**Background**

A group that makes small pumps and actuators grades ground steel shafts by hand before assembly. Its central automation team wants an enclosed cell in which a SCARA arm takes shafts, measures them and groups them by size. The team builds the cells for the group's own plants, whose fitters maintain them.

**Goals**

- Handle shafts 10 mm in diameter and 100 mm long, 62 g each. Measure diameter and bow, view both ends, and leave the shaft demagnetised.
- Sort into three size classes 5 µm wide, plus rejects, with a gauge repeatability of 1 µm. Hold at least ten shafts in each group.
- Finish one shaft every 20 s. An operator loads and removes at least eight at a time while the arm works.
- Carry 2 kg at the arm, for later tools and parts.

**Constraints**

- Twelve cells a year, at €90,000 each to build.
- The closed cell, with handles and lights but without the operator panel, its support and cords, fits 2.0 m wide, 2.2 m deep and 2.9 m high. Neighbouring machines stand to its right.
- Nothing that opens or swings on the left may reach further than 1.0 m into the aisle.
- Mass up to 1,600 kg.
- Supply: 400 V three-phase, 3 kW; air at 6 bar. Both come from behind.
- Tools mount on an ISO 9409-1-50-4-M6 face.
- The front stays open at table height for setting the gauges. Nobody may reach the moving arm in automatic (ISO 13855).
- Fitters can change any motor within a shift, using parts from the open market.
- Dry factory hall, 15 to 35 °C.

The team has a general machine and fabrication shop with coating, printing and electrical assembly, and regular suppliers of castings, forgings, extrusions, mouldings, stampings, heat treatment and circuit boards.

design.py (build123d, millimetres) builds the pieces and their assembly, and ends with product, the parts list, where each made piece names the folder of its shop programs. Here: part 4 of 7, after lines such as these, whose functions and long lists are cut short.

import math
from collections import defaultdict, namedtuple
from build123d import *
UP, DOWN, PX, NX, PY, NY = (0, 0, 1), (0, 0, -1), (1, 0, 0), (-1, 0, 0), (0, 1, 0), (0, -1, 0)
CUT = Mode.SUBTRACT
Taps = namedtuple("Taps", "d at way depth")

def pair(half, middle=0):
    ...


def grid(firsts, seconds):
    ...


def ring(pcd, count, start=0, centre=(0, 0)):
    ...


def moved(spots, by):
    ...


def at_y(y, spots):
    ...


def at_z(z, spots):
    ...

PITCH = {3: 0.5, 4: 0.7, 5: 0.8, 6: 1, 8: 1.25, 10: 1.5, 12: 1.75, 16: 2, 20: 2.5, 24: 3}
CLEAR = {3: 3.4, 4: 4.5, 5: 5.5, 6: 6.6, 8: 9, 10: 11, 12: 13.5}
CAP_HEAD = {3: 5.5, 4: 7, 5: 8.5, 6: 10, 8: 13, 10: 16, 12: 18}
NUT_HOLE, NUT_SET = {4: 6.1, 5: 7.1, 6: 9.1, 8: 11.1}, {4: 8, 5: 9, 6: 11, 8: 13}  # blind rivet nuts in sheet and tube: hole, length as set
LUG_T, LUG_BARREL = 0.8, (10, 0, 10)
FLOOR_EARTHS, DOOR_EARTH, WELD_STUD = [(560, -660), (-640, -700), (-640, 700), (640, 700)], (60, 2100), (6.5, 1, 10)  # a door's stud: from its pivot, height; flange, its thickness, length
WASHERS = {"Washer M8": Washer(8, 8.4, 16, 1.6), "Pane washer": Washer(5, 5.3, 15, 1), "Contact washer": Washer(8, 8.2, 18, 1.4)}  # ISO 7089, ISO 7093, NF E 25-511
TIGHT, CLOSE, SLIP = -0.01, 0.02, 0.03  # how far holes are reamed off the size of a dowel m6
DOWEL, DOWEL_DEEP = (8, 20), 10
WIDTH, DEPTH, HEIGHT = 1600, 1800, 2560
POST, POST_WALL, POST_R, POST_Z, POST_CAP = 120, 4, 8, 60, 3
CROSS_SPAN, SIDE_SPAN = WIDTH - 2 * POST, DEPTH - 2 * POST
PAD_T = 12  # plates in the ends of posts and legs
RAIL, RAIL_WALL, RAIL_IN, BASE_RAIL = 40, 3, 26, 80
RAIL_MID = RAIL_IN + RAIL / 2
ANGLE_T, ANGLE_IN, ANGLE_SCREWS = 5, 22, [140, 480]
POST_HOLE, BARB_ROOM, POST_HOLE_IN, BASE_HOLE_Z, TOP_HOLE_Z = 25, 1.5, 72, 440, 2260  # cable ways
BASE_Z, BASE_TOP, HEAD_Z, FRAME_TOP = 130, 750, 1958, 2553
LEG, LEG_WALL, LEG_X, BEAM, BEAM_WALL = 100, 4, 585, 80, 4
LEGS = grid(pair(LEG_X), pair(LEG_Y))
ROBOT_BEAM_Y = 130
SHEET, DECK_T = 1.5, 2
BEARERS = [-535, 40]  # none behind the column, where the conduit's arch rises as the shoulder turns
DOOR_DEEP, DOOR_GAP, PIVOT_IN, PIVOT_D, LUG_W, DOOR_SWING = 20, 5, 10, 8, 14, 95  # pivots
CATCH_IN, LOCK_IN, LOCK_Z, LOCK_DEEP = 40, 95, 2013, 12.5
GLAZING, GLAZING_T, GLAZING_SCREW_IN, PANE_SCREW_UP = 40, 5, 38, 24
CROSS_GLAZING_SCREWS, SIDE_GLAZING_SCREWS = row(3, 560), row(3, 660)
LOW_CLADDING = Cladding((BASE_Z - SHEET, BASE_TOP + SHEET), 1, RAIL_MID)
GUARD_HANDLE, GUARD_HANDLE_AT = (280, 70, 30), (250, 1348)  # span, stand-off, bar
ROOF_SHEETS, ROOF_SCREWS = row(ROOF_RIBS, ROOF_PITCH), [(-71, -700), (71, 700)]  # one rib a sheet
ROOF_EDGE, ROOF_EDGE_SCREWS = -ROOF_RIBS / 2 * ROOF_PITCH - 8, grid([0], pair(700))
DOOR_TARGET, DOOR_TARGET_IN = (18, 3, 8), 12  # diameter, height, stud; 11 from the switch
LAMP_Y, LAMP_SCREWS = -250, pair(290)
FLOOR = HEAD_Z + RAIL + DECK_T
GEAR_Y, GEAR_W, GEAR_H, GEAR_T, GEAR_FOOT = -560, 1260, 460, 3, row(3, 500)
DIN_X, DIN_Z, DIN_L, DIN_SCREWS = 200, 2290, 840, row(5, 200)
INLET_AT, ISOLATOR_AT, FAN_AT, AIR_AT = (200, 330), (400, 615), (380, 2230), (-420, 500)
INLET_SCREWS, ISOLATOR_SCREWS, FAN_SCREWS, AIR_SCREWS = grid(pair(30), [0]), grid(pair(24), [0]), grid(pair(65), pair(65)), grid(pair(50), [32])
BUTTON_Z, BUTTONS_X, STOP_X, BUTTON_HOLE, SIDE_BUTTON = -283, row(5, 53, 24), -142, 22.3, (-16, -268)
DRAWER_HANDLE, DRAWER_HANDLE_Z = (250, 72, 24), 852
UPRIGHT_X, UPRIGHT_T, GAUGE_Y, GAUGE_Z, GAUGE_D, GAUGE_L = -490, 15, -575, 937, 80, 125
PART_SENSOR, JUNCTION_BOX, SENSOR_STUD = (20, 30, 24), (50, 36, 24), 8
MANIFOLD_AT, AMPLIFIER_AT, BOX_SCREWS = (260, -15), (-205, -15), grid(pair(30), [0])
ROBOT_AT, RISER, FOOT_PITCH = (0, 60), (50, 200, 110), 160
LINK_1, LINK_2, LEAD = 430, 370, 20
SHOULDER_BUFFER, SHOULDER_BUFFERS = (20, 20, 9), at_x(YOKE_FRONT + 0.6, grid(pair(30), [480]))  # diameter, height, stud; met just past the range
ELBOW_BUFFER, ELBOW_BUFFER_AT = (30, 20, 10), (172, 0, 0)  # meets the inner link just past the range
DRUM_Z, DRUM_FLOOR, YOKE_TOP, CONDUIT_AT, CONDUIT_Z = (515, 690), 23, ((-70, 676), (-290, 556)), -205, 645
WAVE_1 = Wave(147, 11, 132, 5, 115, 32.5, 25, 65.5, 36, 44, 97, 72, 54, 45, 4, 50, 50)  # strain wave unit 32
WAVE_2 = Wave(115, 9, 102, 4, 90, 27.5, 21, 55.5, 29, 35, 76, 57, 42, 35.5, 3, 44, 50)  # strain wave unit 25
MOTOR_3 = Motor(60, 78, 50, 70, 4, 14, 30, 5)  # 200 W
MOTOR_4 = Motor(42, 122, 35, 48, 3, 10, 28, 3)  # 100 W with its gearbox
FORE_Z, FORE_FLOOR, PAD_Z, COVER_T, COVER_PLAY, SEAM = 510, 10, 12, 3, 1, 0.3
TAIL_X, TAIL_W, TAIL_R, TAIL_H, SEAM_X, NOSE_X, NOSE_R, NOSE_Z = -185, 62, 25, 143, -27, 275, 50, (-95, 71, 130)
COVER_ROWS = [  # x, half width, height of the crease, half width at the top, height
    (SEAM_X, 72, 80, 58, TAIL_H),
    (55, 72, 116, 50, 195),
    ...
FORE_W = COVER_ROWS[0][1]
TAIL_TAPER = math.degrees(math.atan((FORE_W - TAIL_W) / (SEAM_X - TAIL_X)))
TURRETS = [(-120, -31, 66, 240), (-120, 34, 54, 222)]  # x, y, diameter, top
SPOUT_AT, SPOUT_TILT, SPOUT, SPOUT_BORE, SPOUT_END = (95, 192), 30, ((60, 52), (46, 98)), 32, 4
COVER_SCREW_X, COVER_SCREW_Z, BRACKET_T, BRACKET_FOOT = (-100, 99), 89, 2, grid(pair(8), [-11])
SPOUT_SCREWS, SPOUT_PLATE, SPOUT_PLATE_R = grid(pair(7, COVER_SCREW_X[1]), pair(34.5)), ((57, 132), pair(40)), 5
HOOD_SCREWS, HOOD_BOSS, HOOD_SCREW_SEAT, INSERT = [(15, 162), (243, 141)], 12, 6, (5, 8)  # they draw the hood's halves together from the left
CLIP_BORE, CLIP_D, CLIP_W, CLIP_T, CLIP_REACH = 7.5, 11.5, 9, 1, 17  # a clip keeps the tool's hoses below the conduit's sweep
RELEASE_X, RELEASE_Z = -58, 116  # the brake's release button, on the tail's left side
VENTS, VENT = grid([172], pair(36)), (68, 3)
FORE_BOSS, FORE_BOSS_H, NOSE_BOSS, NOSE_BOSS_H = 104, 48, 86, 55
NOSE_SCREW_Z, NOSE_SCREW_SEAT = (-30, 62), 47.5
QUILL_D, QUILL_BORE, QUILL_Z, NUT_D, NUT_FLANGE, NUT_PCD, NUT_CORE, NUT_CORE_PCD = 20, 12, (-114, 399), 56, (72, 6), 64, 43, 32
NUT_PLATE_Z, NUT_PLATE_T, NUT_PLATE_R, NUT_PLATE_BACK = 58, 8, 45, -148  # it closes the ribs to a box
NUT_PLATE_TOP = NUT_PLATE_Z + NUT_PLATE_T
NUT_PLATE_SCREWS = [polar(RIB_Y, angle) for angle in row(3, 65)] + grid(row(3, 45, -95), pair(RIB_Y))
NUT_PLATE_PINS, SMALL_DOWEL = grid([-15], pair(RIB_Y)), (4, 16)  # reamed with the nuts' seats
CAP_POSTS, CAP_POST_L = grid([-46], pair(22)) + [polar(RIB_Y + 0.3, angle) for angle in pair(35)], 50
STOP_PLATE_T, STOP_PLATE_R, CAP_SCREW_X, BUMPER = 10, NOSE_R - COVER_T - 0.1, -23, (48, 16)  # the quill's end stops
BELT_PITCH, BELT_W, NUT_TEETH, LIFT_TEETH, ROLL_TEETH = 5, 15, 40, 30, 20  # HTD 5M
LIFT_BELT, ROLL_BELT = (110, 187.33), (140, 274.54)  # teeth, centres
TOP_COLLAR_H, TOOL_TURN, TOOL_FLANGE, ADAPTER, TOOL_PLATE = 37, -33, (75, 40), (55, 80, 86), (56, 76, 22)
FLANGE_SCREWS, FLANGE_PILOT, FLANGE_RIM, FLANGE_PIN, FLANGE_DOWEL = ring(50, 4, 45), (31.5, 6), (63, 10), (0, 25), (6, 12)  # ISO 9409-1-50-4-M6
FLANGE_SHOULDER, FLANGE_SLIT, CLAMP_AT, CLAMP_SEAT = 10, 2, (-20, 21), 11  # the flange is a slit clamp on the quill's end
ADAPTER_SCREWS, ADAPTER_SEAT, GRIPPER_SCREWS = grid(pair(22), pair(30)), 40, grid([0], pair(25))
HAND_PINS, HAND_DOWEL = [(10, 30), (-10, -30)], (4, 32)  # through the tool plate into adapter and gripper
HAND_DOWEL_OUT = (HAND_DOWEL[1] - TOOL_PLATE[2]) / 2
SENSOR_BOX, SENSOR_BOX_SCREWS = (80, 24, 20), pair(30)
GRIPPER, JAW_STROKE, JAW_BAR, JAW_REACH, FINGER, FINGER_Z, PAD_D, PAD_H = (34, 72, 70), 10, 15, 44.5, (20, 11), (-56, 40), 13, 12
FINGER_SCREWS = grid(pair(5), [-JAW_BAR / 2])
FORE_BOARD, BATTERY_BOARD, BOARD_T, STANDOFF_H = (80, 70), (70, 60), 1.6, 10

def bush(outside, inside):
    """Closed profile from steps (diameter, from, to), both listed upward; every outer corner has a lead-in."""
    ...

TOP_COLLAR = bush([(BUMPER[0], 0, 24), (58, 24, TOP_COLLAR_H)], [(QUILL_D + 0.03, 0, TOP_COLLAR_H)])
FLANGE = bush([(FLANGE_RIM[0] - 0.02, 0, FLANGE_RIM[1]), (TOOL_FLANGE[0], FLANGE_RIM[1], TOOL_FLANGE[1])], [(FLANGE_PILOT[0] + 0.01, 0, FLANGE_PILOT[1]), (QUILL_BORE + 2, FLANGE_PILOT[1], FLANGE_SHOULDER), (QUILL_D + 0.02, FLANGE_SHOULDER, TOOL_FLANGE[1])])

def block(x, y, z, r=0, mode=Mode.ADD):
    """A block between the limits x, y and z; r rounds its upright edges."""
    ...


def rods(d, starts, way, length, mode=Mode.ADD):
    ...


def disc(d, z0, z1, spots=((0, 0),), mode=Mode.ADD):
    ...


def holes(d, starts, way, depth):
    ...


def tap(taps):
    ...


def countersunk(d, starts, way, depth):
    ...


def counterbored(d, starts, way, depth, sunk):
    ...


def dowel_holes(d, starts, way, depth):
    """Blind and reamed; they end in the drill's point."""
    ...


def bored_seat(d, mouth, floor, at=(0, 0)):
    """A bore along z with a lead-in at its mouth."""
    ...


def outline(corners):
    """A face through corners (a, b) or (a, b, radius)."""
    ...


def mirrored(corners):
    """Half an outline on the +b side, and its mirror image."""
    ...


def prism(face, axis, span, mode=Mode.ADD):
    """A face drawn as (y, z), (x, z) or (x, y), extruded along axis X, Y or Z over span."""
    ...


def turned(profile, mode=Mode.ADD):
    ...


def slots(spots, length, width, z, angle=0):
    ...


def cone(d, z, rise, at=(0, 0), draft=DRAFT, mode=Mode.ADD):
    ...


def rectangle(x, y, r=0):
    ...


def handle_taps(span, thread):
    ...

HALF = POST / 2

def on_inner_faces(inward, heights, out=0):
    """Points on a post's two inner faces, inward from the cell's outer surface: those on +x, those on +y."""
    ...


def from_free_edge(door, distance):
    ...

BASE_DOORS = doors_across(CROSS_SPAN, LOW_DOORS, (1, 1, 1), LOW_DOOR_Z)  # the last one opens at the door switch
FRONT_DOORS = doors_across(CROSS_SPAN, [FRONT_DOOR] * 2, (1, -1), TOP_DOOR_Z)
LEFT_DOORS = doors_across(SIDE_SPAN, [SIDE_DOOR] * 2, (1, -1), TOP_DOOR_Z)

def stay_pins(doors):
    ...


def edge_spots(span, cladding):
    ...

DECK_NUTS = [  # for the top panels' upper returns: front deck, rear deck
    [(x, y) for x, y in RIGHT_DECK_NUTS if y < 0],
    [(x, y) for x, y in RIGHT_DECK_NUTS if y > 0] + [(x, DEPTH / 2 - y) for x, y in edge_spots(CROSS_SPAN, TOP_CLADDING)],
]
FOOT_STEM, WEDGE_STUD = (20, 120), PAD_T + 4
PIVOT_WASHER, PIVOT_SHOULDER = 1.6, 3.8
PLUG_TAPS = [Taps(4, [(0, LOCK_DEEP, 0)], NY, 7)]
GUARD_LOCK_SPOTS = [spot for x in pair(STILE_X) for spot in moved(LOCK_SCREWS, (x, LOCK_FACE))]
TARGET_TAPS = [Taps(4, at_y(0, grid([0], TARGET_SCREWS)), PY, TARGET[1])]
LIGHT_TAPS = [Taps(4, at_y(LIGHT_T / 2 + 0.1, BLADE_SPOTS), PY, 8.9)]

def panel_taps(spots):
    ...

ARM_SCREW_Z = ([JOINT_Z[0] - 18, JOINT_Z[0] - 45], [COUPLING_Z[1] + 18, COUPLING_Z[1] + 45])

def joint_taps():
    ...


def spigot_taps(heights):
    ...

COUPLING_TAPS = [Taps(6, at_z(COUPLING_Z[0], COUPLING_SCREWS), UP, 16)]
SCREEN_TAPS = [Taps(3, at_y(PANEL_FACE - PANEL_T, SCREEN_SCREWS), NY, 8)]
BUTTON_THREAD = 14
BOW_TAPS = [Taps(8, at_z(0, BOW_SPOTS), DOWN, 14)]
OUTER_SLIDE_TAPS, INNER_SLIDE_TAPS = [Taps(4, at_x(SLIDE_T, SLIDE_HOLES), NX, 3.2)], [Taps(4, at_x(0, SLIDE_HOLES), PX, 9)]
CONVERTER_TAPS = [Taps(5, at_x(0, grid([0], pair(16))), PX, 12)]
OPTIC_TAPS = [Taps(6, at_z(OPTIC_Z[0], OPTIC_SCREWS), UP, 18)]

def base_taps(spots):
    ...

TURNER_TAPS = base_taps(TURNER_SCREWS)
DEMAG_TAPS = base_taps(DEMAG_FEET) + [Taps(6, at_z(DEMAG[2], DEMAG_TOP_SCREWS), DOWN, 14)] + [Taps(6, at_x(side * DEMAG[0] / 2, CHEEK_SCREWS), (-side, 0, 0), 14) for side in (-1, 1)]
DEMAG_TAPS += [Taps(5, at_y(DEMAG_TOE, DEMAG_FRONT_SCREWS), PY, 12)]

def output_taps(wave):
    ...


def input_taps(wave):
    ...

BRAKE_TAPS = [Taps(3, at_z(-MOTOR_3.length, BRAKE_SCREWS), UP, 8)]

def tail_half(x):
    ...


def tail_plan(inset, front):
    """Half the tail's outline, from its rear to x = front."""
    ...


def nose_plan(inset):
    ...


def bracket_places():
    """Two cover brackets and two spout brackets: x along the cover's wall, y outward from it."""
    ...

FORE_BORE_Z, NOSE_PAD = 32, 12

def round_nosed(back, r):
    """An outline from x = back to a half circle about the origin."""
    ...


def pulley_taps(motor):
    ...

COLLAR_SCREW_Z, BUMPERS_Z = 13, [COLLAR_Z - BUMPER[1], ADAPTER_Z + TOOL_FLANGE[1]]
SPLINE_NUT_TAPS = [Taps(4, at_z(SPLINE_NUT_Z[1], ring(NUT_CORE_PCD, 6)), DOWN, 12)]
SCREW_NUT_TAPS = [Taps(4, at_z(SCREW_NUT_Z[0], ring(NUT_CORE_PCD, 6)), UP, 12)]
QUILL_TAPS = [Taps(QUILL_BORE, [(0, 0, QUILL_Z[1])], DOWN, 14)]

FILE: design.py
def make_nut_plate():
    with BuildPart() as plate:
        prism(round_nosed(NUT_PLATE_BACK, NUT_PLATE_R), "Z", (0, NUT_PLATE_T))
        bored_seat(NUT_D + 0.04, NUT_PLATE_T, 0)
        holes(SMALL_DOWEL[0] + CLOSE, at_z(0, NUT_PLATE_PINS), UP, NUT_PLATE_T)
        holes(4, at_z(0, ring(NUT_PCD, 6) + CAP_POSTS), UP, NUT_PLATE_T)
        holes(CLEAR[4], at_z(0, NUT_PLATE_SCREWS), UP, NUT_PLATE_T)
        for side in (1, -1):
            holes(4, [(0, side * NUT_PLATE_R, NOSE_SCREW_Z[1] - NUT_PLATE_Z)], (0, -side, 0), 9.5)
    return plate.part


def make_stop_plate():
    """Lies under the nose cap's top and takes the upper bumper's blow"""
    with BuildPart() as plate:
        prism(round_nosed(CAP_POSTS[0][0] - 10, STOP_PLATE_R), "Z", (0, STOP_PLATE_T))
        Hole(WIPER_BOSS / 2 + 0.5)
        countersunk(4, at_z(STOP_PLATE_T, CAP_POSTS), DOWN, STOP_PLATE_T)
        for side in (1, -1):
            holes(4, [(CAP_SCREW_X, side * STOP_PLATE_R, STOP_PLATE_T / 2)], (0, -side, 0), 11)
    return plate.part


def make_top_collar():
    with BuildPart() as collar:
        turned(TOP_COLLAR)
        holes(6, [(-NUT_D, 0, COLLAR_SCREW_Z)], PX, 2 * NUT_D)
    return collar.part


SWIVEL_H, SWIVEL_REACH = 56, 52


def make_quill_swivel():
    """Its head swivels, and the hoses twist along the quill's bore; drawn as one body"""
    with BuildPart() as swivel:
        disc(QUILL_BORE, -12, 0)
        disc(36, 0, SWIVEL_H - 18)
        block(pair(18), pair(18), (SWIVEL_H - 18, SWIVEL_H + 18), r=6)
        rods(28, [(0, 0, SWIVEL_H)], NY, SWIVEL_REACH)
        disc(9, -12, SWIVEL_H + 4, mode=CUT)
        holes(9, [(0, 0, SWIVEL_H)], NY, SWIVEL_REACH)
        disc(22, SWIVEL_H - 12, SWIVEL_H + 6, mode=CUT)  # room for the bend
    return swivel.part


# ---- Forearm covers

def cover_section(x, half, crease, top, high, inset):
    points = [(half - inset, -inset), (half - inset, crease - 0.3 * inset), (top - 0.7 * inset, high - inset, 8 - inset)]
    return Plane.YZ.offset(x) * outline(points + [(-y, *rest) for y, *rest in points[::-1]])


def cover_body(inset):
    (first, *rest), (last, *end) = COVER_ROWS[0], COVER_ROWS[-1]
    steps = [(x - inset * (x > COVER_ROWS[2][0]), *sizes) for x, *sizes in COVER_ROWS[1:-1]]
    rows = [(first + SEAM - inset, *rest), *steps, (last - SEAM + inset, *end)]
    with BuildPart() as body:
        loft([cover_section(*sizes, inset) for sizes in rows], ruled=True)
    return body.part


SPOUT_PLACE = Pos(SPOUT_AT[0], 0, SPOUT_AT[1]) * Rot(0, -SPOUT_TILT, 0)
HOOD_TOP = COVER_ROWS[2][-1]


def spout(inset):
    (wide, step), (narrow, top) = SPOUT
    with BuildPart() as socket:
        if inset:
            turned([(0, -30), (wide / 2 - inset, -30), (wide / 2 - inset, step - 12), (narrow / 2 - inset, step), (narrow / 2 - inset, top - SPOUT_END), (0, top - SPOUT_END)])
            disc(SPOUT_BORE + 0.4, step, top + 1)
        else:
            turned([(0, -22), (wide / 2, -22), (wide / 2, step - 4), (narrow / 2, step + 4), (narrow / 2, top, 2), (0, top)])
    return SPOUT_PLACE * socket.part


def cover_screw_holes(places):
    for place in places:
        start = place * Pos(0, -1, COVER_SCREW_Z - PAD_Z)
        holes(CLEAR[4], [start.position], tuple(start.y_axis.direction), 8)


def hood_room():
    """The hood's inside, less the bosses of the screws that join its halves."""
    with BuildPart() as room:
        add(cover_body(COVER_T))
        rods(HOOD_BOSS, at_y(-2 * INSERT[1], HOOD_SCREWS), PY, 2 * FORE_W, CUT)
    return room.part


def make_cover_half(side):
    """Comes off sideways."""
    (back, front), (_, wide) = SPOUT_PLATE
    roof = (HOOD_TOP - COVER_T - 1, HOOD_TOP)
    with BuildPart() as cover:
        add(cover_body(0))
        add(hood_room(), mode=CUT)
        block((back - SEAM, front + SEAM), pair(wide + SEAM), roof, r=SPOUT_PLATE_R + SEAM, mode=CUT)
        cover_screw_holes(bracket_places()[2:])
        holes(CLEAR[4], at_y(0, HOOD_SCREWS), PY, HOOD_SCREW_SEAT)
        holes(CAP_HEAD[4] + 1, at_y(HOOD_SCREW_SEAT, HOOD_SCREWS), PY, FORE_W)
        holes(INSERT[0], at_y(0, HOOD_SCREWS), NY, INSERT[1] + 2)
        slots(VENTS, *VENT, roof)
        split(bisect_by=Plane.XZ, keep=Keep.BOTTOM if side > 0 else Keep.TOP)
    return cover.part


def make_left_cover():
    return make_cover_half(1)


def make_right_cover():
    return make_cover_half(-1)


def make_spout():
    """Its plate stands on the two brackets, flush with the hood."""
    with BuildPart() as socket:
        add(spout(0))
        block(*SPOUT_PLATE, (SPOUT_AT[1], HOOD_TOP), r=SPOUT_PLATE_R)
        add(spout(COVER_T), mode=CUT)
        split(bisect_by=Plane.XY.offset(SPOUT_AT[1]))
        holes(CLEAR[4], at_z(HOOD_TOP, SPOUT_SCREWS), DOWN, COVER_T)
    return socket.part


def make_hose_clip():
    """Its screw is the z axis; its liner is drawn as the hoses squeeze it"""
    loop = [(-CLIP_W / 2, CLIP_REACH, CLIP_D / 2)]
    with BuildPart() as clip:
        disc(CLIP_W, 0, CLIP_T)
        block(pair(CLIP_W / 2), (0, CLIP_REACH), (0, CLIP_T))
        rods(CLIP_D, loop, PX, CLIP_W)
        holes(CLIP_BORE, loop, PX, CLIP_W)
        disc(CLEAR[4], 0, CLIP_T, mode=CUT)
    return clip.part


RELEASE_PLACE = Pos(RELEASE_X, tail_half(RELEASE_X), RELEASE_Z) * Rot(0, 0, TAIL_TAPER) * Rot(0, 90, 0)  # y points outward
TURRET_T = 5
VALVE_SCREWS, TURRET_PORTS = grid(pair(12), [0]), ring(24, 3)


def tail_body(inset):
    _, _, crease, top, _ = COVER_ROWS[0]
    with BuildPart() as body:
        prism(outline(mirrored(tail_plan(inset, SEAM_X + inset))), "Z", (-inset, TAIL_H - inset))
        fillet(body.edges().group_by(Axis.Z)[-1].filter_by(lambda edge: edge.center().X < SEAM_X - 1), 10 - inset)
        for x, y, d, high in TURRETS:
            with Locations((x, y, TAIL_H - 20)):
                add(turret(d / 2 - inset, high - TAIL_H + 20 - TURRET_T * bool(inset), 5 - inset))
    return body.part


def turret(r, high, corner):
    with BuildPart(mode=Mode.PRIVATE) as tower:
        turned([(0, 0), (r, 0), (r, high, corner), (0, high)])
    return tower.part


def make_tail_cover():
    (valve, ports) = TURRETS
    with BuildPart() as cover:
        add(tail_body(0))
        add(tail_body(COVER_T), mode=CUT)
        with BuildSketch(Plane.YZ.offset(SEAM_X)) as lip:  # closes the step to the main cover
            add(rectangle(pair(FORE_W - 1), (COVER_ROWS[0][2], TAIL_H - 1), 9))
            add(Plane.YZ.offset(SEAM_X).to_local_coords(cover_section(*COVER_ROWS[0], COVER_T)), mode=CUT)
        extrude(lip.sketch, -COVER_T)
        cover_screw_holes(bracket_places()[:2])
        holes(BUTTON_HOLE, [(RELEASE_PLACE * Pos(0, 1)).position], tuple(-RELEASE_PLACE.y_axis.direction), 2 * COVER_T)
        holes(CLEAR[3], at_z(valve[3], moved(VALVE_SCREWS, valve[:2])), DOWN, TURRET_T)
        holes(10.4, at_z(ports[3], moved(TURRET_PORTS, ports[:2])), DOWN, TURRET_T)
    return cover.part


VALVE_TAPS = [Taps(3, at_z(0, VALVE_SCREWS), DOWN, 8)]


def make_air_valve():
    with BuildPart() as valve:
        block(pair(18), pair(9), (-50, 0), r=2)
        block(pair(11), pair(7), (-78, -50), r=2)
        tap(VALVE_TAPS)
    return valve.part


def make_bulkhead_fitting():
    with BuildPart() as fitting:
        turned([(3, -14), (5, -14), (5, 0), (8, 0), (8, 16), (5, 16), (5, 19), (7, 19), (7, 21), (3, 21)])
    return fitting.part


def nose_body(inset, z):
    return outline(mirrored([(NOSE_X + inset, NOSE_R - inset, 0), *nose_plan(inset)])), "Z", z


def make_nose_shell(side):
    low, seam, _ = NOSE_Z
    with BuildPart() as shell:
        prism(*nose_body(0, (low, seam - SEAM)))
        fillet(shell.edges().group_by(Axis.Z)[0], 4)
        prism(*nose_body(COVER_T, (low + COVER_T, seam)), CUT)
        block((NOSE_X, NOSE_X + COVER_T), pair(NOSE_R - COVER_T), (-COVER_PLAY, seam), mode=CUT)
        disc(TOOL_FLANGE[0] + 3, low, low + COVER_T, [(LINK_2, 0)], CUT)
        block((NOSE_X, 2 * LINK_2), (side * SEAM / 2, -side * 2 * NOSE_R), (low, seam), mode=CUT)
        for z, seat in zip(NOSE_SCREW_Z, (NOSE_BOSS / 2 - 2, NUT_PLATE_R)):
            rods(NOSE_PAD, [(LINK_2, side * seat, z)], (0, side, 0), NOSE_R - 1 - seat)
            holes(CLEAR[4], [(LINK_2, 0, z)], (0, side, 0), NOSE_R)
            holes(8.4, [(LINK_2, side * NOSE_SCREW_SEAT, z)], (0, side, 0), NOSE_R)
        cone(NOSE_BOSS, 0, -NOSE_BOSS_H, (LINK_2, 0), mode=CUT)
    return shell.part


def make_left_nose_shell():
    return make_nose_shell(1)


def make_right_nose_shell():
    return make_nose_shell(-1)


WIPER, WIPER_BOSS, STOP_PLATE_Z = (30, 6), 38, NUT_PLATE_TOP + CAP_POST_L
CAP_SCREW = (LINK_2 + CAP_SCREW_X, STOP_PLATE_Z + STOP_PLATE_T / 2)


def make_nose_cap():
    _, seam, top = NOSE_Z
    with BuildPart() as cap:
        prism(*nose_body(0, (seam, top)))
        chamfer(cap.edges().group_by(Axis.Z)[-1].filter_by(lambda edge: edge.center().X > NOSE_X + 1), 3)
        prism(*nose_body(COVER_T, (seam, STOP_PLATE_Z + STOP_PLATE_T)), CUT)
        disc(WIPER_BOSS, top - WIPER[1] - 2, top - 1, [(LINK_2, 0)])
        disc(WIPER[0], top - WIPER[1], top, [(LINK_2, 0)], CUT)
        disc(QUILL_D + 4, seam, top, [(LINK_2, 0)], CUT)
        holes(CLEAR[4], at_y(-NOSE_R, [CAP_SCREW]), PY, 2 * NOSE_R)
        block(pair(0.6, LINK_2 + NOSE_R), pair(0.4), (seam, top), mode=CUT)  # the shells' seam runs on as a groove
    return cap.part


def make_wiper():
    with BuildPart() as wiper:
        r, rod, high = WIPER[0] / 2 + 0.3, QUILL_D / 2, WIPER[1]  # 0.3 into the cap and 0.3 into the quill
        turned([(rod + 1.5, 0), (r - 0.8, 0), (r, 1), (r, high), (rod - 0.3, high), (rod - 0.3, high - 1), (rod + 1.5, high - 3)])
    return wiper.part


# ---- Tool

def make_tool_flange():
    (d, high), (y, z) = TOOL_FLANGE, CLAMP_AT
    with BuildPart() as flange:
        turned(FLANGE)
        holes(6, at_z(0, FLANGE_SCREWS), UP, 12)
        dowel_holes(FLANGE_DOWEL[0] + TIGHT, at_z(0, [FLANGE_PIN]), UP, FLANGE_DOWEL[1] / 2)
        holes(6, [(0, 0, z)], NX, d)  # a set screw clocks it on the quill's flat
        counterbored(6, [(-d / 2, y, z)], PX, d / 2, d / 2 - CLAMP_SEAT)
        holes(6, [(0, y, z)], PX, 16)
        block(pair(FLANGE_SLIT / 2), (-d, 0), (0, high), mode=CUT)
    return flange.part


SENSOR_BOX_SPOTS = grid([0], [z - ADAPTER[2] / 2 for z in SENSOR_BOX_SCREWS])
ADAPTER_SPIGOT = (FLANGE_PILOT[0] - 0.04, FLANGE_PILOT[1] - 1)


def make_adapter():
    x, y, high = ADAPTER[0] / 2, ADAPTER[1] / 2, ADAPTER[2]
    with BuildPart() as adapter:
        block(pair(x), pair(y), (-high, 0))
        turned(bush([(ADAPTER_SPIGOT[0], -high / 2, ADAPTER_SPIGOT[1])], [(0, -high / 2, ADAPTER_SPIGOT[1])]))
        Hole(12.5)
        counterbored(6, at_z(-high, FLANGE_SCREWS), UP, high, high - ADAPTER_SEAT)
        dowel_holes(FLANGE_DOWEL[0] + SLIP, at_z(0, [FLANGE_PIN]), DOWN, FLANGE_DOWEL[1] / 2 + 1)
        dowel_holes(HAND_DOWEL[0] + SLIP, at_z(-high, HAND_PINS), UP, HAND_DOWEL_OUT + 1)
        holes(5, at_z(-high, ADAPTER_SCREWS), UP, 15)
        holes(9, [(0, -y, -high / 2)], PY, 2 * y)  # for the sensors' leads
        for side in (1, -1):
            holes(4, at_y(side * y, SENSOR_BOX_SPOTS), (0, -side, 0), 9)
    return adapter.part


def make_tool_plate():
    x, y, thick = TOOL_PLATE[0] / 2, TOOL_PLATE[1] / 2, TOOL_PLATE[2]
    with BuildPart() as plate:
        block(pair(x), pair(y), (-thick, 0), r=3)
        holes(11, [(0, 0, 0)], DOWN, thick)
        holes(HAND_DOWEL[0] + TIGHT, at_z(0, HAND_PINS), DOWN, thick)
        counterbored(5, at_z(-thick, ADAPTER_SCREWS), UP, thick, 5)
        counterbored(5, at_z(0, GRIPPER_SCREWS), DOWN, thick, 6)
    return plate.part


GRIPPER_TAPS = [Taps(5, at_z(GRIPPER[2], GRIPPER_SCREWS), DOWN, 12)]
JAW_TAPS = [Taps(4, at_y(JAW_REACH, FINGER_SCREWS), NY, 7)]


def make_gripper_body():
    """Stands on z = 0, where its jaws slide."""
    x, y, high = GRIPPER[0] / 2, GRIPPER[1] / 2, GRIPPER[2]
    with BuildPart() as body:
        block(pair(x), pair(y), (0, high), r=3)
        prism(outline([(-8.05, 0), (8.05, 0), (8.05, 4), (11.05, 4), (11.05, 9.1), (-11.05, 9.1), (-11.05, 4), (-8.05, 4)]), "Y", pair(y), CUT)
        for side in (1, -1):  # grooves for the jaw sensors
            for at in pair(14):
                block((side * (x - 4), side * x), pair(2, at), (16, high), mode=CUT)
        holes(HAND_DOWEL[0] + SLIP, at_z(high, HAND_PINS), DOWN, HAND_DOWEL_OUT + 1)
        tap(GRIPPER_TAPS)
    return body.part


def make_gripper_jaw():
    with BuildPart() as jaw:
        prism(outline([(0.1, -JAW_BAR), (15, -JAW_BAR), (15, -0.1), (8, -0.1), (8, 4), (11, 4), (11, 9), (0.1, 9)]), "Y", (1 - GRIPPER[1] / 2, GRIPPER[1] / 2 + 1))
        block(pair(15), (GRIPPER[1] / 2, JAW_REACH), (-JAW_BAR, -0.1))
        tap(JAW_TAPS)
    return jaw.part


def finger_side():
    near, far, (low, high) = JAW_REACH, JAW_REACH + FINGER[1], FINGER_Z
    return outline([(near, low), (far, low), (far, -JAW_BAR, 3.5), (far + 5.5, -JAW_BAR), (far + 5.5, 0), (far, 0, 3.5), (far, high), (near, high)])


def make_finger():
    with BuildPart() as finger:
        prism(finger_side(), "X", pair(FINGER[0] / 2))
        holes(CLEAR[4], at_y(JAW_REACH, FINGER_SCREWS), PY, FINGER[1] + 5.5)
        holes(4, [(0, JAW_REACH + FINGER[1] / 2, FINGER_Z[0])], UP, 10)
    return finger.part


def make_finger_pad():
    with BuildPart() as pad:
        turned([(0, -PAD_H), (PAD_D / 2, -PAD_H, 1.5), (PAD_D / 2, 0), (2, 0), (2, 7), (0, 7)])
    return pad.part

# ---- The pieces: material and finish

PIECES = {}
PANEL_GREY, SLATE, ARM_GREY, YELLOW, SILVER = "#cfd1ce paint", "#2c353b paint", "#666666 paint", "#e3a600 paint", "#d6d6d6 paint"
BLACK_ANODISED, SMOKED = "#161616 aluminium", "#4a4a4a clear"
STEEL, SHEET_STEEL, ALUMINIUM, SHEET_ALUMINIUM, STAINLESS = "mild steel S235", "steel DC01", "aluminium 6061-T6", "aluminium 5052-H32", "stainless steel 304"


def made(material, finish, names):
    for name in names.split(", "):
        PIECES[name] = {"folder": name.lower().replace(" ", "_"), "material": material, "finish": finish}


def bought(name, sold_as, material, finish, grams, taps=(), studs=(), pitch=None):
    """Taps and studs are its inside and outside threads."""
    threads = [
        {"male": male, "d": d, "pitch": pitch or PITCH[d], "from": list(start), "to": list(Vector(start) + Vector(way).normalized() * depth)}
        for male, listed in ((False, taps), (True, studs))
        for d, starts, way, depth in listed
        for start in starts
    ]
    PIECES[name] = {"bought": sold_as, "material": material, "finish": finish, "grams": grams} | ({"threads": threads} if threads else {})


def axial(d, z, way, depth):
    return [Taps(d, [(0, 0, z)], way, depth)]


made(STEEL, SLATE, "Front left post, Front right post, Rear right post, Rear left post, Post cap, Post foot")
made(STEEL, SLATE, "Base angle, Base front rail, Base rear rail, Base side rail, Low cross rail, Low rear rail, Low side rail, Leg, Leg pad, Table beam, Robot beam, Pivot lug")
made(STEEL, SLATE, "Top angle, Front header, Rear header, Side header, Top front rail, Top cross rail, Top side rail, Top left rail, Bearer")
made(STEEL, PANEL_GREY, "Base stiffener, Top stiffener, Cladding rib")
made(SHEET_STEEL, SLATE, "Overhead floor, Roof deck, Rear roof deck, Lock keeper")
made(SHEET_STEEL, PANEL_GREY, "Base door, Wide base door, Front door, Front lock door, Side door, Side lock door, Door tab, Side cladding, Rear cladding, Right top panel, Rear top panel, Roof sheet, Roof edge")
made(STEEL, "#4b4a44 steel", "Table plate")
made(STEEL, "#3c3c3a steel", "Riser")
made("galvanised steel DX51D", "zinc steel", "Gear plate, Cover bracket, Spout bracket, Drawer skirt, Base stay, Top stay")
made(ALUMINIUM, "aluminium", "Sill strip, Side glazing angle, Rear glazing angle, Tray stand, Master stand, Tray duct, Nest pin")
made(ALUMINIUM, BLACK_ANODISED, "Side guard rail, Rear guard rail, Rail cleat, Pane stay, Lock rail, Adapter")
made(ALUMINIUM, "#808080 aluminium", "Guard stile, Front guard stile")
made("PC", SMOKED, "Side pane, Rear pane, Drawer pane, Short pane, Guard door, Front guard door")
made("acrylic", "#dfe0e4 plastic", "Light blade")
made(ALUMINIUM, SILVER, "Neck tube, Drop tube, Arm beam")
made(SHEET_ALUMINIUM, SILVER, "Neck cap, Panel shell, Panel top, Panel bottom, Panel frame")
made(SHEET_ALUMINIUM, BLACK_ANODISED, "Fascia")
made(SHEET_ALUMINIUM, "aluminium", "Drawer pan, Drawer front, Drawer back, Drawer stand, Duct cap, Socket plate")
made("acetal (POM)", "#c4c4c4 plastic", "Drawer nest")
made("acetal (POM)", "#242424 plastic", "Pallet")
made(STAINLESS, "stainless steel", "Tray, Demag cheek, Demag top")
made(ALUMINIUM, "aluminium", "Gauge plate, Gauge slab, Gauge upright, Gauge head, Converter bracket, Bed foot, Gauge bed, Probe bar, Bed rail, Optic foot, Optic block, Reader mast, Mast cap, Sensor angle")
made("tool steel O1", "blackened steel", "Gauge jaw")
made("steel C45", "blackened steel", "Guide jaw")
made("aluminium A356", ARM_GREY, "Column, Head, Inner link, Forearm chassis")
made(ALUMINIUM, ARM_GREY, "Lid")
made(SHEET_ALUMINIUM, ARM_GREY, "Hatch, Link cover")
made(ALUMINIUM, "aluminium", "Bell, Lift plate, Roll plate, Nut plate, Stop plate, Top collar, Tool flange, Finger")
made("aluminium 7075-T6", "aluminium", "Nut pulley")
made(ALUMINIUM, "#cfcca0 aluminium", "Tool plate")
made("steel C45", "bright steel", "Shoulder hub, Elbow hub, Trunnion, Elbow pilot")
made("ASA", YELLOW, "Tail cover, Left cover, Right cover, Spout, Left nose shell, Right nose shell, Nose cap")
made("FR4", "green plastic", "Battery board, Forearm board")
PIECES["Head"]["threads"] = [{"male": False, "d": SPOUT_BORE, "pitch": 1.5, "from": [CONDUIT_AT, 0, CONDUIT_Z], "to": [CONDUIT_AT, 0, CONDUIT_Z - 16]}]

PIECES["Workpiece"] = {"bought": "ground shaft 10 x 100", "material": "steel", "finish": "bright steel", "grams": 62, "prop": True}

bought("Levelling foot", "levelling foot 90, stem M16 x 100", "steel", "#b9ae7c steel", 650, studs=axial(16, FOOT_STEM[1], DOWN, 90))
bought("Wedge base", "levelling wedge 105 x 90, 10 kN", "cast iron", "#b98f86 paint", 1000)
bought("Wedge top", "levelling wedge 105 x 90, 10 kN", "cast iron", "#8d99ab paint", 2400, studs=axial(12, POST_Z, UP, WEDGE_STUD))
bought("Pivot screw", "low head shoulder screw 8 x 3.8, M6", "steel", "blackened steel", 4, studs=axial(6, 0, DOWN, 9))
bought("Pivot washer", "thrust washer 8.2 x 13 x 1.6", "acetal (POM)", "white plastic", 0.2)
bought("Door catch", "pot magnet 20 with stud M6", "steel", "zinc steel", 55, studs=axial(6, 0, DOWN, 8))
bought("Lock barrel", "quarter turn lock 19", "zinc", "black paint", 16, studs=[Taps(19, [(0, 0, 0)], PY, LOCK_DEEP - 0.3)], pitch=1)
bought("Lock plug", "quarter turn lock 19", "zinc", "black paint", 12, PLUG_TAPS)
bought("Lock nut", "panel nut M19 x 1", "steel", "zinc steel", 3, [Taps(19, [(0, SHEET, 0)], PY, 3)], pitch=1)
bought("Lock tongue", "flat cam 28 for a quarter turn lock", "steel", "zinc steel", 8)
bought("Frame leaf", "guard hinge 56 x 55", "zinc", "aluminium", 70)
bought("Door leaf", "guard hinge 56 x 55", "zinc", "aluminium", 55)
bought("Guard handle", "tubular bow handle 280, M8", "aluminium", "black plastic", 380, handle_taps(GUARD_HANDLE[0], 8))
bought("Drawer handle", "tubular bow handle 250, M6", "aluminium", "black plastic", 240, handle_taps(DRAWER_HANDLE[0], 6))
bought("Guard target", "coded armature for a magnetic guard lock", "steel", "black plastic", 100, TARGET_TAPS)
bought("Guard lock", "magnetic guard lock 24 V 6 W, 500 N, two safety outputs", "PBT", "black plastic", 380)
bought("Low guard lock", "magnetic guard lock 24 V 6 W, 500 N, two safety outputs, low form", "PBT", "black plastic", 300)
bought("Door switch", "coded door switch 24 V, assured range 15", "PBT", "#d8d8d8 plastic", 35)
bought("Door target", "coded tag 18 for a door, stud M5", "PBT", "#cfd1ce plastic", 4, studs=axial(5, 0, DOWN, DOOR_TARGET[2]))
bought("Light bar", "LED edge light bar 24 V 12 W, 606 long", "aluminium", "#c3c8d0 paint", 900, LIGHT_TAPS)
bought("Lamp", "LED machine lamp 24 V 20 W", "aluminium", "white plastic", 700)
DRIVE_KIND = "logic supply 24 V 10 W, EtherCAT, safe torque off, safe position and speed over FSoE, braking resistor and dynamic brake"
bought("Large servo drive", f"servo drive 230 V 750 W, 15 A peak, {DRIVE_KIND}", "PC", "#30343a plastic", 1600)
bought("Small servo drive", f"servo drive 230 V 400 W, 9 A peak, {DRIVE_KIND}", "PC", "#30343a plastic", 1100)
bought("Top hat rail", f"top hat rail 35 x 7.5, {DIN_L} long", "steel", "zinc steel", 280)
DIN_DEVICES = {  # sold as, grams, (width, height, depth, terminals)
    "Breaker": ("circuit breaker 400 V 16 A, three poles and neutral", 480, (72, 84, 70, 4)),
    "Branch breakers": ("row of six circuit breakers 230 V, 10 A, 6 A, 6 A, 4 A, 4 A and 2 A", 720, (108, 84, 70, 6)),
    "Electronic fuse": ("electronic fuse 24 V, eight channels of 2 A", 220, (42, 110, 114, 8)),
    "Contactor": ("contactor 400 V 18 A, coil 24 V, mirror and auxiliary contacts", 420, (45, 78, 95, 4)),
    "Power supply": ("power supply 230 V to 24 V 20 A", 1100, (62, 124, 118, 4)),
    "Safety relay": ("programmable safety controller 24 V 10 W, sixteen two-channel inputs, eight safe outputs of 2 A, FSoE master with safe zone, speed and standstill monitoring for a SCARA", 520, (90, 100, 114, 16)),
    "Controller": ("motion controller 24 V 25 W, EtherCAT, with inputs and outputs", 950, (160, 100, 92, 16)),
    "Terminals": ("terminal row 400 V 24 A with earth terminals and a relay 230 V 6 A", 300, (104, 60, 48, 20)),
}
for device, (sold, weight, _) in DIN_DEVICES.items():
    bought(device, sold, "PA6", "#8b8f93 plastic", weight)
PANEL_UNITS = {  # sold as, grams, place, screws, size, nose diameter and length
    "Mains inlet": ("mains terminal box with cord grip, 400 V 16 A, five poles", 220, INLET_AT, INLET_SCREWS, (80, 50, 70), 45, 40),
    "Isolator": ("lockable isolator 400 V 25 A", 260, ISOLATOR_AT, ISOLATOR_SCREWS, (66, 64, 66), 33, 32),
    "Filter fan": ("filter fan 24 V 8 W", 620, FAN_AT, FAN_SCREWS, (150, 62, 150), 124, 8),
}
for device, (sold, weight, _, fixings, *_) in PANEL_UNITS.items():
    bought(device, sold, "PA6", "#8b8f93 plastic", weight, panel_taps(fixings))
bought("Air unit", "air filter regulator with gauge, wall bracket and dump valve 24 V 2 W, 6 bar", "aluminium", "#8b8f93 paint", 900)
bought("Mains plug", "mains plug IEC 60309, 400 V 16 A, five poles", "PA6", "#b3261e plastic", 160)
bought("Earth lug", "toothed earth ring lug M5, 2.5 mm2", "brass", "zinc steel", 1)
bought("Weld stud", "weld stud M5 x 10, ISO 13918 PT, steel 4.8, copper plated", STEEL, "copper plated steel", 1.4, studs=axial(5, WELD_STUD[2], DOWN, WELD_STUD[2] - WELD_STUD[1] - LUG_T))
bought("Contact washer", "serrated contact washer M8, 18 x 1.4, NF E 25-511", "steel", "zinc steel", 2.2)
bought("Pane washer", "large or penny washer ISO7093 M5, 15 x 1, zinc steel", "mild steel", "zinc steel", 1.2)
bought("Diamond pin", "diamond dowel pin 8 m6 x 20, hardened and ground", "steel", "bright steel", 7)
bought("Post bush", "snap grommet bush 25, for a wall of 9", "PA6", "black plastic", 2)
bought("Floor bush", "snap grommet bush 18, for a wall of 2", "PA6", "black plastic", 1)
bought("Panel bush", "snap grommet bush 18, for a wall of 1.5", "PA6", "black plastic", 1)
bought("Table bush", "snap grommet bush 25, for a wall of 20", "PA6", "black plastic", 3)
for thread, set_length in NUT_SET.items():
    bought(f"Rivet nut M{thread}", f"blind rivet nut M{thread}, small head, knurled", "steel", "zinc steel", round(0.08 * thread**2, 1), axial(thread, 0, DOWN, set_length))
bought("Wall joint", "swing arm wall joint 80 with friction brake and stops", "aluminium", SILVER, 3400, joint_taps())
bought("Wall spindle", "swing arm wall joint 80 with friction brake and stops", "aluminium", SILVER, 1000, spigot_taps(ARM_SCREW_Z[0]))
bought("Coupling sleeve", "swing arm panel coupling 80 with friction brake and stops", "aluminium", SILVER, 2100, COUPLING_TAPS)
bought("Coupling spindle", "swing arm panel coupling 80 with friction brake and stops", "aluminium", SILVER, 950, spigot_taps(ARM_SCREW_Z[1]))
bought("Tube plug", "ribbed tube plug 80", "LDPE", "black plastic", 12)
bought("Touch screen", "touch panel 15.6 inch, 24 V 25 W", "aluminium", "#b9b9b9 plastic", 2900, SCREEN_TAPS)
bought("Panel bow", "panel bow handle 316, M8", "aluminium", "black plastic", 600, BOW_TAPS)
bought("Stop collar", "emergency stop collar 60", "PC", "#e8dc18 plastic", 3)
bought("Contact block", "contact block 24 V 2 A, two contacts, with ring nut M22", "PA6", "black plastic", 35, axial(22, 0, DOWN, BUTTON_THREAD), pitch=1)
for device, sold, colour in (("Red button", "flush head", "#c5211f"), ("Black button", "flush head", "#181818"), ("Selector", "turning head", "#bcbcbc"), ("Emergency stop", "latching mushroom head", "#c5211f")):
    bought(device, f"{sold} 22 for a contact block, {device.split()[0].lower()}", "PA6", f"{colour} plastic", 25, studs=axial(22, 0, DOWN, BUTTON_THREAD), pitch=1)
bought("Outer slide", "telescopic ball slide 35 x 600, travel 450, with detents", "steel", "zinc steel", 520, OUTER_SLIDE_TAPS)
bought("Inner slide", "telescopic ball slide 35 x 600, travel 450, with detents", "steel", "zinc steel", 300, INNER_SLIDE_TAPS)
bought("Gauge regulator", "precision air regulator, 6 to 3 bar, stud M20 x 1.5", "aluminium", "aluminium", 600, studs=axial(20, 0, DOWN, UPRIGHT_T), pitch=1.5)
bought("Air gauge", "air snap gauge for shafts of 10, two opposed jets, 3 bar", "steel", "bright steel", 110)
bought("Air converter", "air gauge converter 24 V, 3 bar", "aluminium", "#9fa4ab paint", 280, CONVERTER_TAPS)
bought("Probe", "inductive gauge probe 8, travel 2, pushed out by air, spring return", "steel", "bright steel", 30)
bought("Bow probe", "inductive gauge probe 8, travel 2, spring push 0.2 N", "steel", "bright steel", 30)  # a third of the shaft's weight
bought("Knob", "star knob 38, M6 x 12", "PA6", "black plastic", 22, studs=axial(6, 0, DOWN, 12))
bought("Micrometer", "optical micrometer with a side-looking camera head, 24 V 8 W", "aluminium", "#a9a9a9 paint", 5200, OPTIC_TAPS)
bought("Micrometer face", "optical micrometer with a side-looking camera head, 24 V 8 W", "PC", "#e4e4e2 plastic", 35)
TURNER_NAME = "part turner: pneumatic rotary actuator with vee fork, three positions in 180 degrees, four ports, three position switches 24 V, 1 N m at 6 bar"
bought("Turner drive", TURNER_NAME, "aluminium", "#15191c paint", 950, TURNER_TAPS)
bought("Turner head", TURNER_NAME, "aluminium", "aluminium", 200)
bought("Code reader", "code reader 24 V 3 W", "aluminium", "#8e8e8e paint", 400)
bought("Part sensor", "optical part sensor 24 V, range set to 40, stud M6", "PBT", "black plastic", 20, studs=axial(6, 0, DOWN, SENSOR_STUD))
bought("Junction box", "junction box 24 V for four sensor leads, entry at the back, stud M6", "PBT", "#b4b4ae plastic", 45, studs=axial(6, 0, DOWN, SENSOR_STUD))
DEMAG_NAME = "table demagnetiser 230 V 350 W with thermal cut-out"
bought("Demagnetiser", DEMAG_NAME, "steel", "#8c2a2c paint", 36000, DEMAG_TAPS)
bought("Demag lens", DEMAG_NAME, "PC", "#e6e0cc plastic", 5)
bought("Valve manifold", "valve manifold 24 V, eight valves, 6 bar, four of them regulated to 1 bar", "aluminium", "#1d1d1d paint", 1500, base_taps(BOX_SCREWS))
bought("Amplifier", "gauge amplifier 24 V 5 W, eight channels: six for inductive probes, two for converters", "PC", "#3a3a3a plastic", 420, base_taps(BOX_SCREWS))

REDUCERS = {"Shoulder": (WAVE_1, "32, 50 to 1, 76 N m", (3060, 900, 400)), "Elbow": (WAVE_2, "25, 50 to 1, 39 N m", (1428, 420, 200))}
for axis_name, (wave_sizes, rating, weights) in REDUCERS.items():
    sold = f"strain wave gear unit with hollow shaft and cross roller bearing, size {rating}"
    for part, weight, listed in zip(("housing", "output", "input"), weights, ([], output_taps(wave_sizes), input_taps(wave_sizes))):
        bought(f"{axis_name} reducer {part}", sold, "alloy steel", "grey steel", weight, listed)
MOTORS = {
    "Shoulder": ("750 W, 2.39 N m", 2300),
    "Elbow": ("400 W, 1.27 N m", 1200),
    "Lift": ("200 W, 0.64 N m, two shaft ends", 850),
    "Roll": ("100 W, 0.32 N m, with planetary gearbox 7 to 1", 800),
}
for axis_name, (rating, weight) in MOTORS.items():
    sold = f"AC servo motor 230 V {rating}, with safety-rated absolute encoder"
    bought(f"{axis_name} stator", sold, "steel", "black paint", 0.75 * weight, BRAKE_TAPS if axis_name == "Lift" else [])
    bought(f"{axis_name} rotor", sold, "steel", "bright steel", 0.25 * weight)
bought("Brake body", "spring-applied brake 1 N m, 24 V 8 W, bore 8", "steel", "zinc steel", 330)
bought("Brake disc", "spring-applied brake 1 N m, 24 V 8 W, bore 8", "steel", "grey steel", 30)
PIECES["Inner bearing ring"], PIECES["Outer bearing ring"] = {"bought": "BEARING 6205"}, {"bought": "BEARING 6205"}
SCREW_SPLINE = "ball screw spline 20, lead 20, hollow, with two rotary nuts"
bought("Quill", SCREW_SPLINE, "steel", "#ececec steel", 800, QUILL_TAPS, pitch=1)
bought("Spline nut ring", SCREW_SPLINE, "steel", "grey steel", 440)
bought("Spline nut", SCREW_SPLINE, "steel", "bright steel", 520, SPLINE_NUT_TAPS)
bought("Screw nut ring", SCREW_SPLINE, "steel", "grey steel", 380)
bought("Screw nut", SCREW_SPLINE, "steel", "bright steel", 440, SCREW_NUT_TAPS)
bought("Lift pulley", "timing pulley HTD 5M, 30 teeth, bore 14 with keyway", "aluminium", "aluminium", 90, pulley_taps(MOTOR_3))
bought("Roll pulley", "timing pulley HTD 5M, 20 teeth, bore 10 with keyway", "aluminium", "aluminium", 40, pulley_taps(MOTOR_4))
for device, (count, _) in (("Lift belt", LIFT_BELT), ("Roll belt", ROLL_BELT)):
    bought(device, f"timing belt HTD 5M, 15 wide, endless, {count * BELT_PITCH} long", "rubber", "black rubber", count / 4)
bought("Base socket", "multi-pole circular connector M30 with plug, 230 V 20 A", "zinc", "chrome", 190)
bought("Signal socket", "multi-pole circular connector M27 with plug, 26 poles, 60 V 7 A", "zinc", "chrome", 150)
bought("Lid plug", "screw plug M20 x 1.5", "PA6", ARM_GREY, 14, studs=axial(20, 0, DOWN, 12), pitch=1.5)
bought("Head fitting", "swivel conduit fitting M32 x 1.5", "PA6", "#585858 plastic", 40, studs=axial(SPOUT_BORE, 0, DOWN, 12), pitch=1.5)
bought("Spout fitting", "swivel conduit fitting M32 x 1.5, light grey", "PA6", "#a4a4a4 plastic", 40, studs=axial(SPOUT_BORE, 0, DOWN, 12), pitch=1.5)
bought("Ring nut", "slotted ring nut M32 x 1.5", "brass", "brass", 18, axial(SPOUT_BORE, 0, UP, 6), pitch=1.5)
bought("Standoff", "hexagon standoff M3 x 10, male and female", "brass", "brass", 2, axial(3, STANDOFF_H, DOWN, 6.9), axial(3, 0, DOWN, 5))
bought("Cap post", "hexagon standoff M4 x 50, male and female", "steel", "zinc steel", 19, axial(4, CAP_POST_L, DOWN, 9.2), axial(4, 0, DOWN, 7))
bought("Air valve", "solenoid valve 5/2, 24 V 1 W", "aluminium", "black plastic", 75, VALVE_TAPS)
bought("Bulkhead fitting", "bulkhead fitting for a hose or lead to 6, M10 x 1", "brass", "#1b2a5c plastic", 14, studs=axial(10, 0, DOWN, 14), pitch=1)
bought("Hose clip", "rubber-lined P-clip 7, band 9, for M4", "steel", "black rubber", 3)
bought("Wiper", "rod wiper 20 x 30 x 6", "rubber NBR", "black rubber", 3)
bought("Bumper", "polyurethane stop ring 20 x 48 x 16, 90 Shore A", "TPU", "#c9c9c9 plastic", 29)
bought("Shoulder buffer", "rubber buffer 20 x 20, stud M6", "rubber NBR", "black rubber", 13, studs=axial(6, 0, DOWN, SHOULDER_BUFFER[2]))
bought("Elbow buffer", "rubber buffer 30 x 20, stud M8", "rubber NBR", "black rubber", 30, studs=axial(8, 0, DOWN, ELBOW_BUFFER[2]))
bought("Quill swivel", "swivel elbow for hoses and leads, M12 x 1", "PA6", "#d9d9d9 plastic", 70, studs=axial(QUILL_BORE, 0, DOWN, 12), pitch=1)
bought("Sensor box", "amplifier for a jaw sensor, 24 V", "PBT", "#4a5054 plastic", 55)
GRIPPER_NAME = "parallel gripper, air cylinder with rack and pinion, stroke 10 per jaw, 120 N, with grip spring and two jaw sensors"
bought("Gripper body", GRIPPER_NAME, "aluminium", "#a9b2b6 aluminium", 380, GRIPPER_TAPS)
bought("Left jaw", GRIPPER_NAME, "aluminium", "aluminium", 80, JAW_TAPS)
bought("Right jaw", GRIPPER_NAME, "aluminium", "aluminium", 80, JAW_TAPS)
bought("Finger pad", "gripper pad 13 x 12, stud M4", "TPU", "black rubber", 3, studs=axial(4, 0, UP, 7))
for device, (across, long) in (("Dowel", DOWEL), ("Small dowel", SMALL_DOWEL), ("Flange dowel", FLANGE_DOWEL), ("Hand dowel", HAND_DOWEL)):
    PIECES[device] = {"bought": f"ISO2338 {across}x{long}"}
for device, sold in (("Foot nut", "ISO4032 M16"), ("Nut M8", "ISO4032 M8"), ("Nut M5", "ISO4032 M5"), ("Washer M8", "ISO7089 M8"), ("Fitting nut", "ISO4035 M10x1"), ("Insert", "INSERT M4x8")):
    PIECES[device] = {"bought": sold}

# ---- Placing the pieces, in the order of assembly

HERE = Location()
PLACES, BODIES = defaultdict(list), defaultdict(list, frame=[])
JOINS, JOINTS, STOPS, LOOPS = [], [], [], []
SCREW_KINDS = {"Cap": "ISO4762", "Button": "ISO7380", "Sunk": "ISO10642", "Set": "ISO4026"}
FLIP_X, FLIP_Y, ABOUT = Rot(180, 0, 0), Rot(0, 180, 0), Rot(0, 0, 180)


def rounded(vector):
    return [round(value, 4) for value in vector]


def facing(points, way):
    return [Location(Plane(point, z_dir=way)) for point in points]


def back(way):
    return tuple(-Vector(way))


class Stage:
    """Steps of assembly in one frame and on one body."""

    def __init__(self, frame=HERE, body="frame", steps=None):
        self.frame, self.body, self.steps = frame, body, [] if steps is None else steps

    def at(self, place=HERE, body=None):
        return Stage(self.frame * place, body or self.body, self.steps)

    def aside(self, place=HERE, body=None):
        return Stage(self.frame * place, body or self.body)

    def point(self, *at):
        return rounded((self.frame * Pos(*at)).position)

    def way(self, way):
        return rounded((self.frame * Pos(Vector(way).normalized())).position - self.frame.position)

    def place(self, name, places=(HERE,)):
        first = len(PLACES[name]) + 1
        PLACES[name] += [self.frame * place for place in places]
        copies = [f"{name}-{k}" for k in range(first, len(PLACES[name]) + 1)]
        BODIES[self.body] += copies
        return copies

    def step(self, copies, way=UP, travel=100, onward=()):
        """The copies come from way; onward lists the moves that lead further out."""
        path = [rounded(Vector(self.way(move)) * Vector(move).length) for move in (Vector(way) * travel, *onward)]
        way_in = {"path": path} if onward else {"from": self.way(way), "travel": travel}
        self.steps.append({"put": copies} | (way_in if self.steps else {}))
        return copies

    def put(self, name, places=(HERE,), way=UP, travel=100, onward=()):
        return self.step(self.place(name, places), way, travel, onward)

    def screws(self, kind, d, length, seats, way, clear=2, onward=()):
        """Screws whose heads bear at the seats, driven along way."""
        name = f"{kind} screw M{d}x{length}"
        PIECES[name] = {"bought": f"{SCREW_KINDS[kind]} M{d}x{length}"}
        return self.put(name, facing(seats, back(way)), back(way), length + clear, onward)

    def rivet_nuts(self, d, seats, way, host):
        """Set flush into a thin wall along way, after coating."""
        join("crimp", self.put(f"Rivet nut M{d}", facing(seats, back(way)), back(way), NUT_SET[d] + 2), host)

    def screws_on_washers(self, kind, length, seats, way, washer="Washer M8"):
        size = WASHERS[washer]
        self.put(washer, facing(seats, back(way)), back(way), length)
        self.screws(kind, size.thread, length, [Vector(seat) - Vector(way) * size.t for seat in seats], way)

    def fit(self, name, group, way=UP, travel=100, onward=()):
        self.step([f"@{name}"], way, travel, onward)
        self.steps.insert(-1, {"group": name, "steps": group.steps})

    def joint(self, name, kind, moves, at, axis, limits=None, **more):
        JOINTS.append({"name": name, "type": kind, "on": self.body, "moves": moves, "at": self.point(*at), "axis": self.way(axis)} | ({"range": limits} if limits else {}) | more)


def join(how, firsts, seconds):
    JOINS.extend([first, second, how] for first in firsts for second in seconds)


def copies(name, shape):
    return [place * shape for place in PLACES[name]]


WALLS = FRONT, RIGHT, REAR, LEFT = [Rot(0, 0, 90 * k) * Pos(0, -(DEPTH, WIDTH)[k % 2] / 2) for k in range(4)]
CORNERS = [Pos(x * (WIDTH / 2 - HALF), y * (DEPTH / 2 - HALF)) * Rot(0, 0, 90 * k) for k, (x, y) in enumerate([(-1, -1), (1, -1), (1, 1), (-1, 1)])]
DIAGONALS = [corner * Pos(-HALF, -HALF) * Rot(0, 0, 225) for corner in CORNERS]
POSTS = ["Front left post", "Front right post", "Rear right post", "Rear left post"]
GLAZING_SPOTS = [grid(screws, [GLAZING_SCREW_IN]) for screws in (SIDE_GLAZING_SCREWS, CROSS_GLAZING_SCREWS, SIDE_GLAZING_SCREWS)]  # right, rear, left
ROOFING = (("Roof sheet", ROOF_SHEETS, ROOF_SCREWS), ("Roof edge", [ROOF_EDGE], ROOF_EDGE_SCREWS))
EARTH_LUGS = {}


def put_earth_lug(name, stage, seat, way):
    lug = EARTH_LUGS[name] = stage.at(*facing([seat], way))
    lug.put("Earth lug", travel=20)
    return lug


def set_pins(stage, spots, z, hosts):
    """A dowel, and a diamond pin that gives way along the line between them."""
    (x, y), (u, v) = spots
    turn = Rot(0, 0, math.degrees(math.atan2(v - y, u - x)))
    for name, at, host in zip(("Dowel", "Diamond pin"), spots, hosts):
        join("press", stage.put(name, [Pos(*at, z - DOWEL_DEEP) * turn]), [host])


def weld_rails(frame, angles, names, z):
    rails = []
    for k, (wall, name) in enumerate(zip(WALLS, names)):
        rails.append(frame.at(wall).put(name, [Pos(0, 0, z)], NY))
        join("weld", rails[-1], [angles[k], angles[(k + 1) % 4]])
    return rails


def lug_faces(door):
    return door.z[0] + SHEET + PIVOT_WASHER + 0.3, door.z[1] - SHEET - PIVOT_WASHER


def weld_lugs(wall, doors, low_rail, top_rail):
    for door in doors:
        low, top = lug_faces(door)
        for z, rail in ((low, low_rail), (top - PAD_T, top_rail)):
            join("weld", wall.put("Pivot lug", [Pos(door.pivot, PIVOT_IN, z)], NY), rail)


def catch_spots(doors, z):
    return [(from_free_edge(door, CATCH_IN), RAIL_IN, z) for door in doors]


def base_frame():
    frame = Stage()
    angles = frame.put("Base angle", CORNERS)
    low = weld_rails(frame, angles, ["Low cross rail", "Low side rail", "Low rear rail", "Low side rail"], BASE_Z)
    top = weld_rails(frame, angles, ["Base front rail", "Base side rail", "Base rear rail", "Base side rail"], BASE_TOP - BASE_RAIL)
    legs = frame.put("Leg", [Pos(*at, POST_Z) for at in LEGS], UP, 700)
    for z, way in ((POST_Z, DOWN), (BASE_TOP - PAD_T, UP)):
        for leg, pad in zip(legs, frame.put("Leg pad", [Pos(*at, z) for at in LEGS], way, 20)):
            join("weld", [pad], [leg])
    for leg, (_, y) in zip(legs, LEGS):
        join("weld", [leg], low[2 * (y > 0)] + top[2 * (y > 0)])
    beams = frame.put("Table beam", [Pos(x, 0, BASE_TOP) * Rot(0, 0, 90) for x in pair(LEG_X)])
    join("weld", beams[:1], legs[:2])
    join("weld", beams[1:], legs[2:])
    join("weld", frame.put("Robot beam", [Pos(0, y, BASE_TOP) for y in pair(ROBOT_BEAM_Y, ROBOT_AT[1])]), beams)
    weld_lugs(frame.at(FRONT), BASE_DOORS, low[0], top[0])
    frame.at(FRONT).rivet_nuts(6, catch_spots(BASE_DOORS, BASE_TOP - BASE_RAIL / 2), PY, top[0])
    for wall, rail, spots in zip(WALLS[1:], top[1:], GLAZING_SPOTS):
        frame.at(wall).rivet_nuts(6, at_z(BASE_TOP, spots), DOWN, rail)
    for wall, rail, span in zip(WALLS[1:], low[1:], (SIDE_SPAN, CROSS_SPAN, SIDE_SPAN)):
        frame.at(wall).rivet_nuts(6, at_z(BASE_Z, edge_spots(span, LOW_CLADDING)), UP, rail)
    frame.at(FRONT).rivet_nuts(6, at_z(BASE_TOP - BASE_RAIL, stay_pins(BASE_DOORS)), UP, top[0])
    return frame


def top_frame():
    frame = Stage()
    angles = frame.put("Top angle", CORNERS)
    headers = weld_rails(frame, angles, ["Front header", "Side header", "Rear header", "Side header"], HEAD_Z)
    bearers = frame.put("Bearer", [Pos(0, y, HEAD_Z) for y in BEARERS], DOWN)
    join("weld", bearers, headers[1] + headers[3])
    floor = frame.put("Overhead floor", [Pos(0, 0, HEAD_Z + RAIL)], UP, 600)
    join("weld", floor, [header for header, in headers])
    rails = weld_rails(frame, angles, ["Top front rail", "Top side rail", "Top cross rail", "Top left rail"], FRAME_TOP - RAIL)
    decks = frame.put("Roof deck", [Pos(0, 0, FRAME_TOP) * ABOUT]) + frame.put("Rear roof deck", [Pos(0, 0, FRAME_TOP)])
    for k, deck in enumerate(decks):
        join("weld", [deck], rails[2 * k] + rails[1] + rails[3])
    for k, doors in ((0, FRONT_DOORS), (3, LEFT_DOORS)):
        weld_lugs(frame.at(WALLS[k]), doors, headers[k], rails[k])
        join("weld", frame.at(WALLS[k]).put("Lock keeper", [Pos(from_free_edge(doors[1], LOCK_IN), 0)], NY), headers[k])
    for k, doors in ((0, FRONT_DOORS), (3, LEFT_DOORS)):
        frame.at(WALLS[k]).rivet_nuts(6, catch_spots(doors, HEAD_Z + RAIL / 2), PY, headers[k])
        frame.at(WALLS[k]).rivet_nuts(6, at_z(FRAME_TOP - RAIL, stay_pins(doors)), UP, rails[k])
    for wall, header, d, spots in zip(WALLS, headers, (4, 6, 6, 6), [GUARD_LOCK_SPOTS, *GLAZING_SPOTS]):
        frame.at(wall).rivet_nuts(d, at_z(HEAD_Z, spots), UP, header)
    frame.rivet_nuts(6, at_z(FLOOR, grid(GEAR_FOOT, BEARERS[:1])), DOWN, bearers[:1])
    frame.rivet_nuts(5, at_z(FLOOR, FLOOR_EARTHS), DOWN, floor)
    frame.rivet_nuts(4, at_z(HEAD_Z + RAIL, grid(LAMP_SCREWS, [LAMP_Y])), UP, floor)
    for k, deck in enumerate(decks):
        frame.rivet_nuts(4, at_z(FRAME_TOP + DECK_T, [(x + screws[k][0], screws[k][1]) for _, sheets, screws in ROOFING for x in sheets]), DOWN, [deck])
        frame.rivet_nuts(6, at_z(FRAME_TOP + DECK_T, DECK_NUTS[k]), DOWN, [deck])
    return frame


def screw_to_post(corner, foot, post, cable_z):
    for seats, way in zip(on_inner_faces(RAIL_MID, [foot + z for z in ANGLE_SCREWS], ANGLE_T), (NX, NY)):
        corner.screws_on_washers("Cap", 16, seats, way, "Contact washer")  # they bite through the coat and earth the post
    for seats, way in zip(on_inner_faces(POST_HOLE_IN, [cable_z], ANGLE_T), (PX, PY)):
        join("snap", corner.put("Post bush", facing(seats, way), way, 30), [f"{post}-1"])
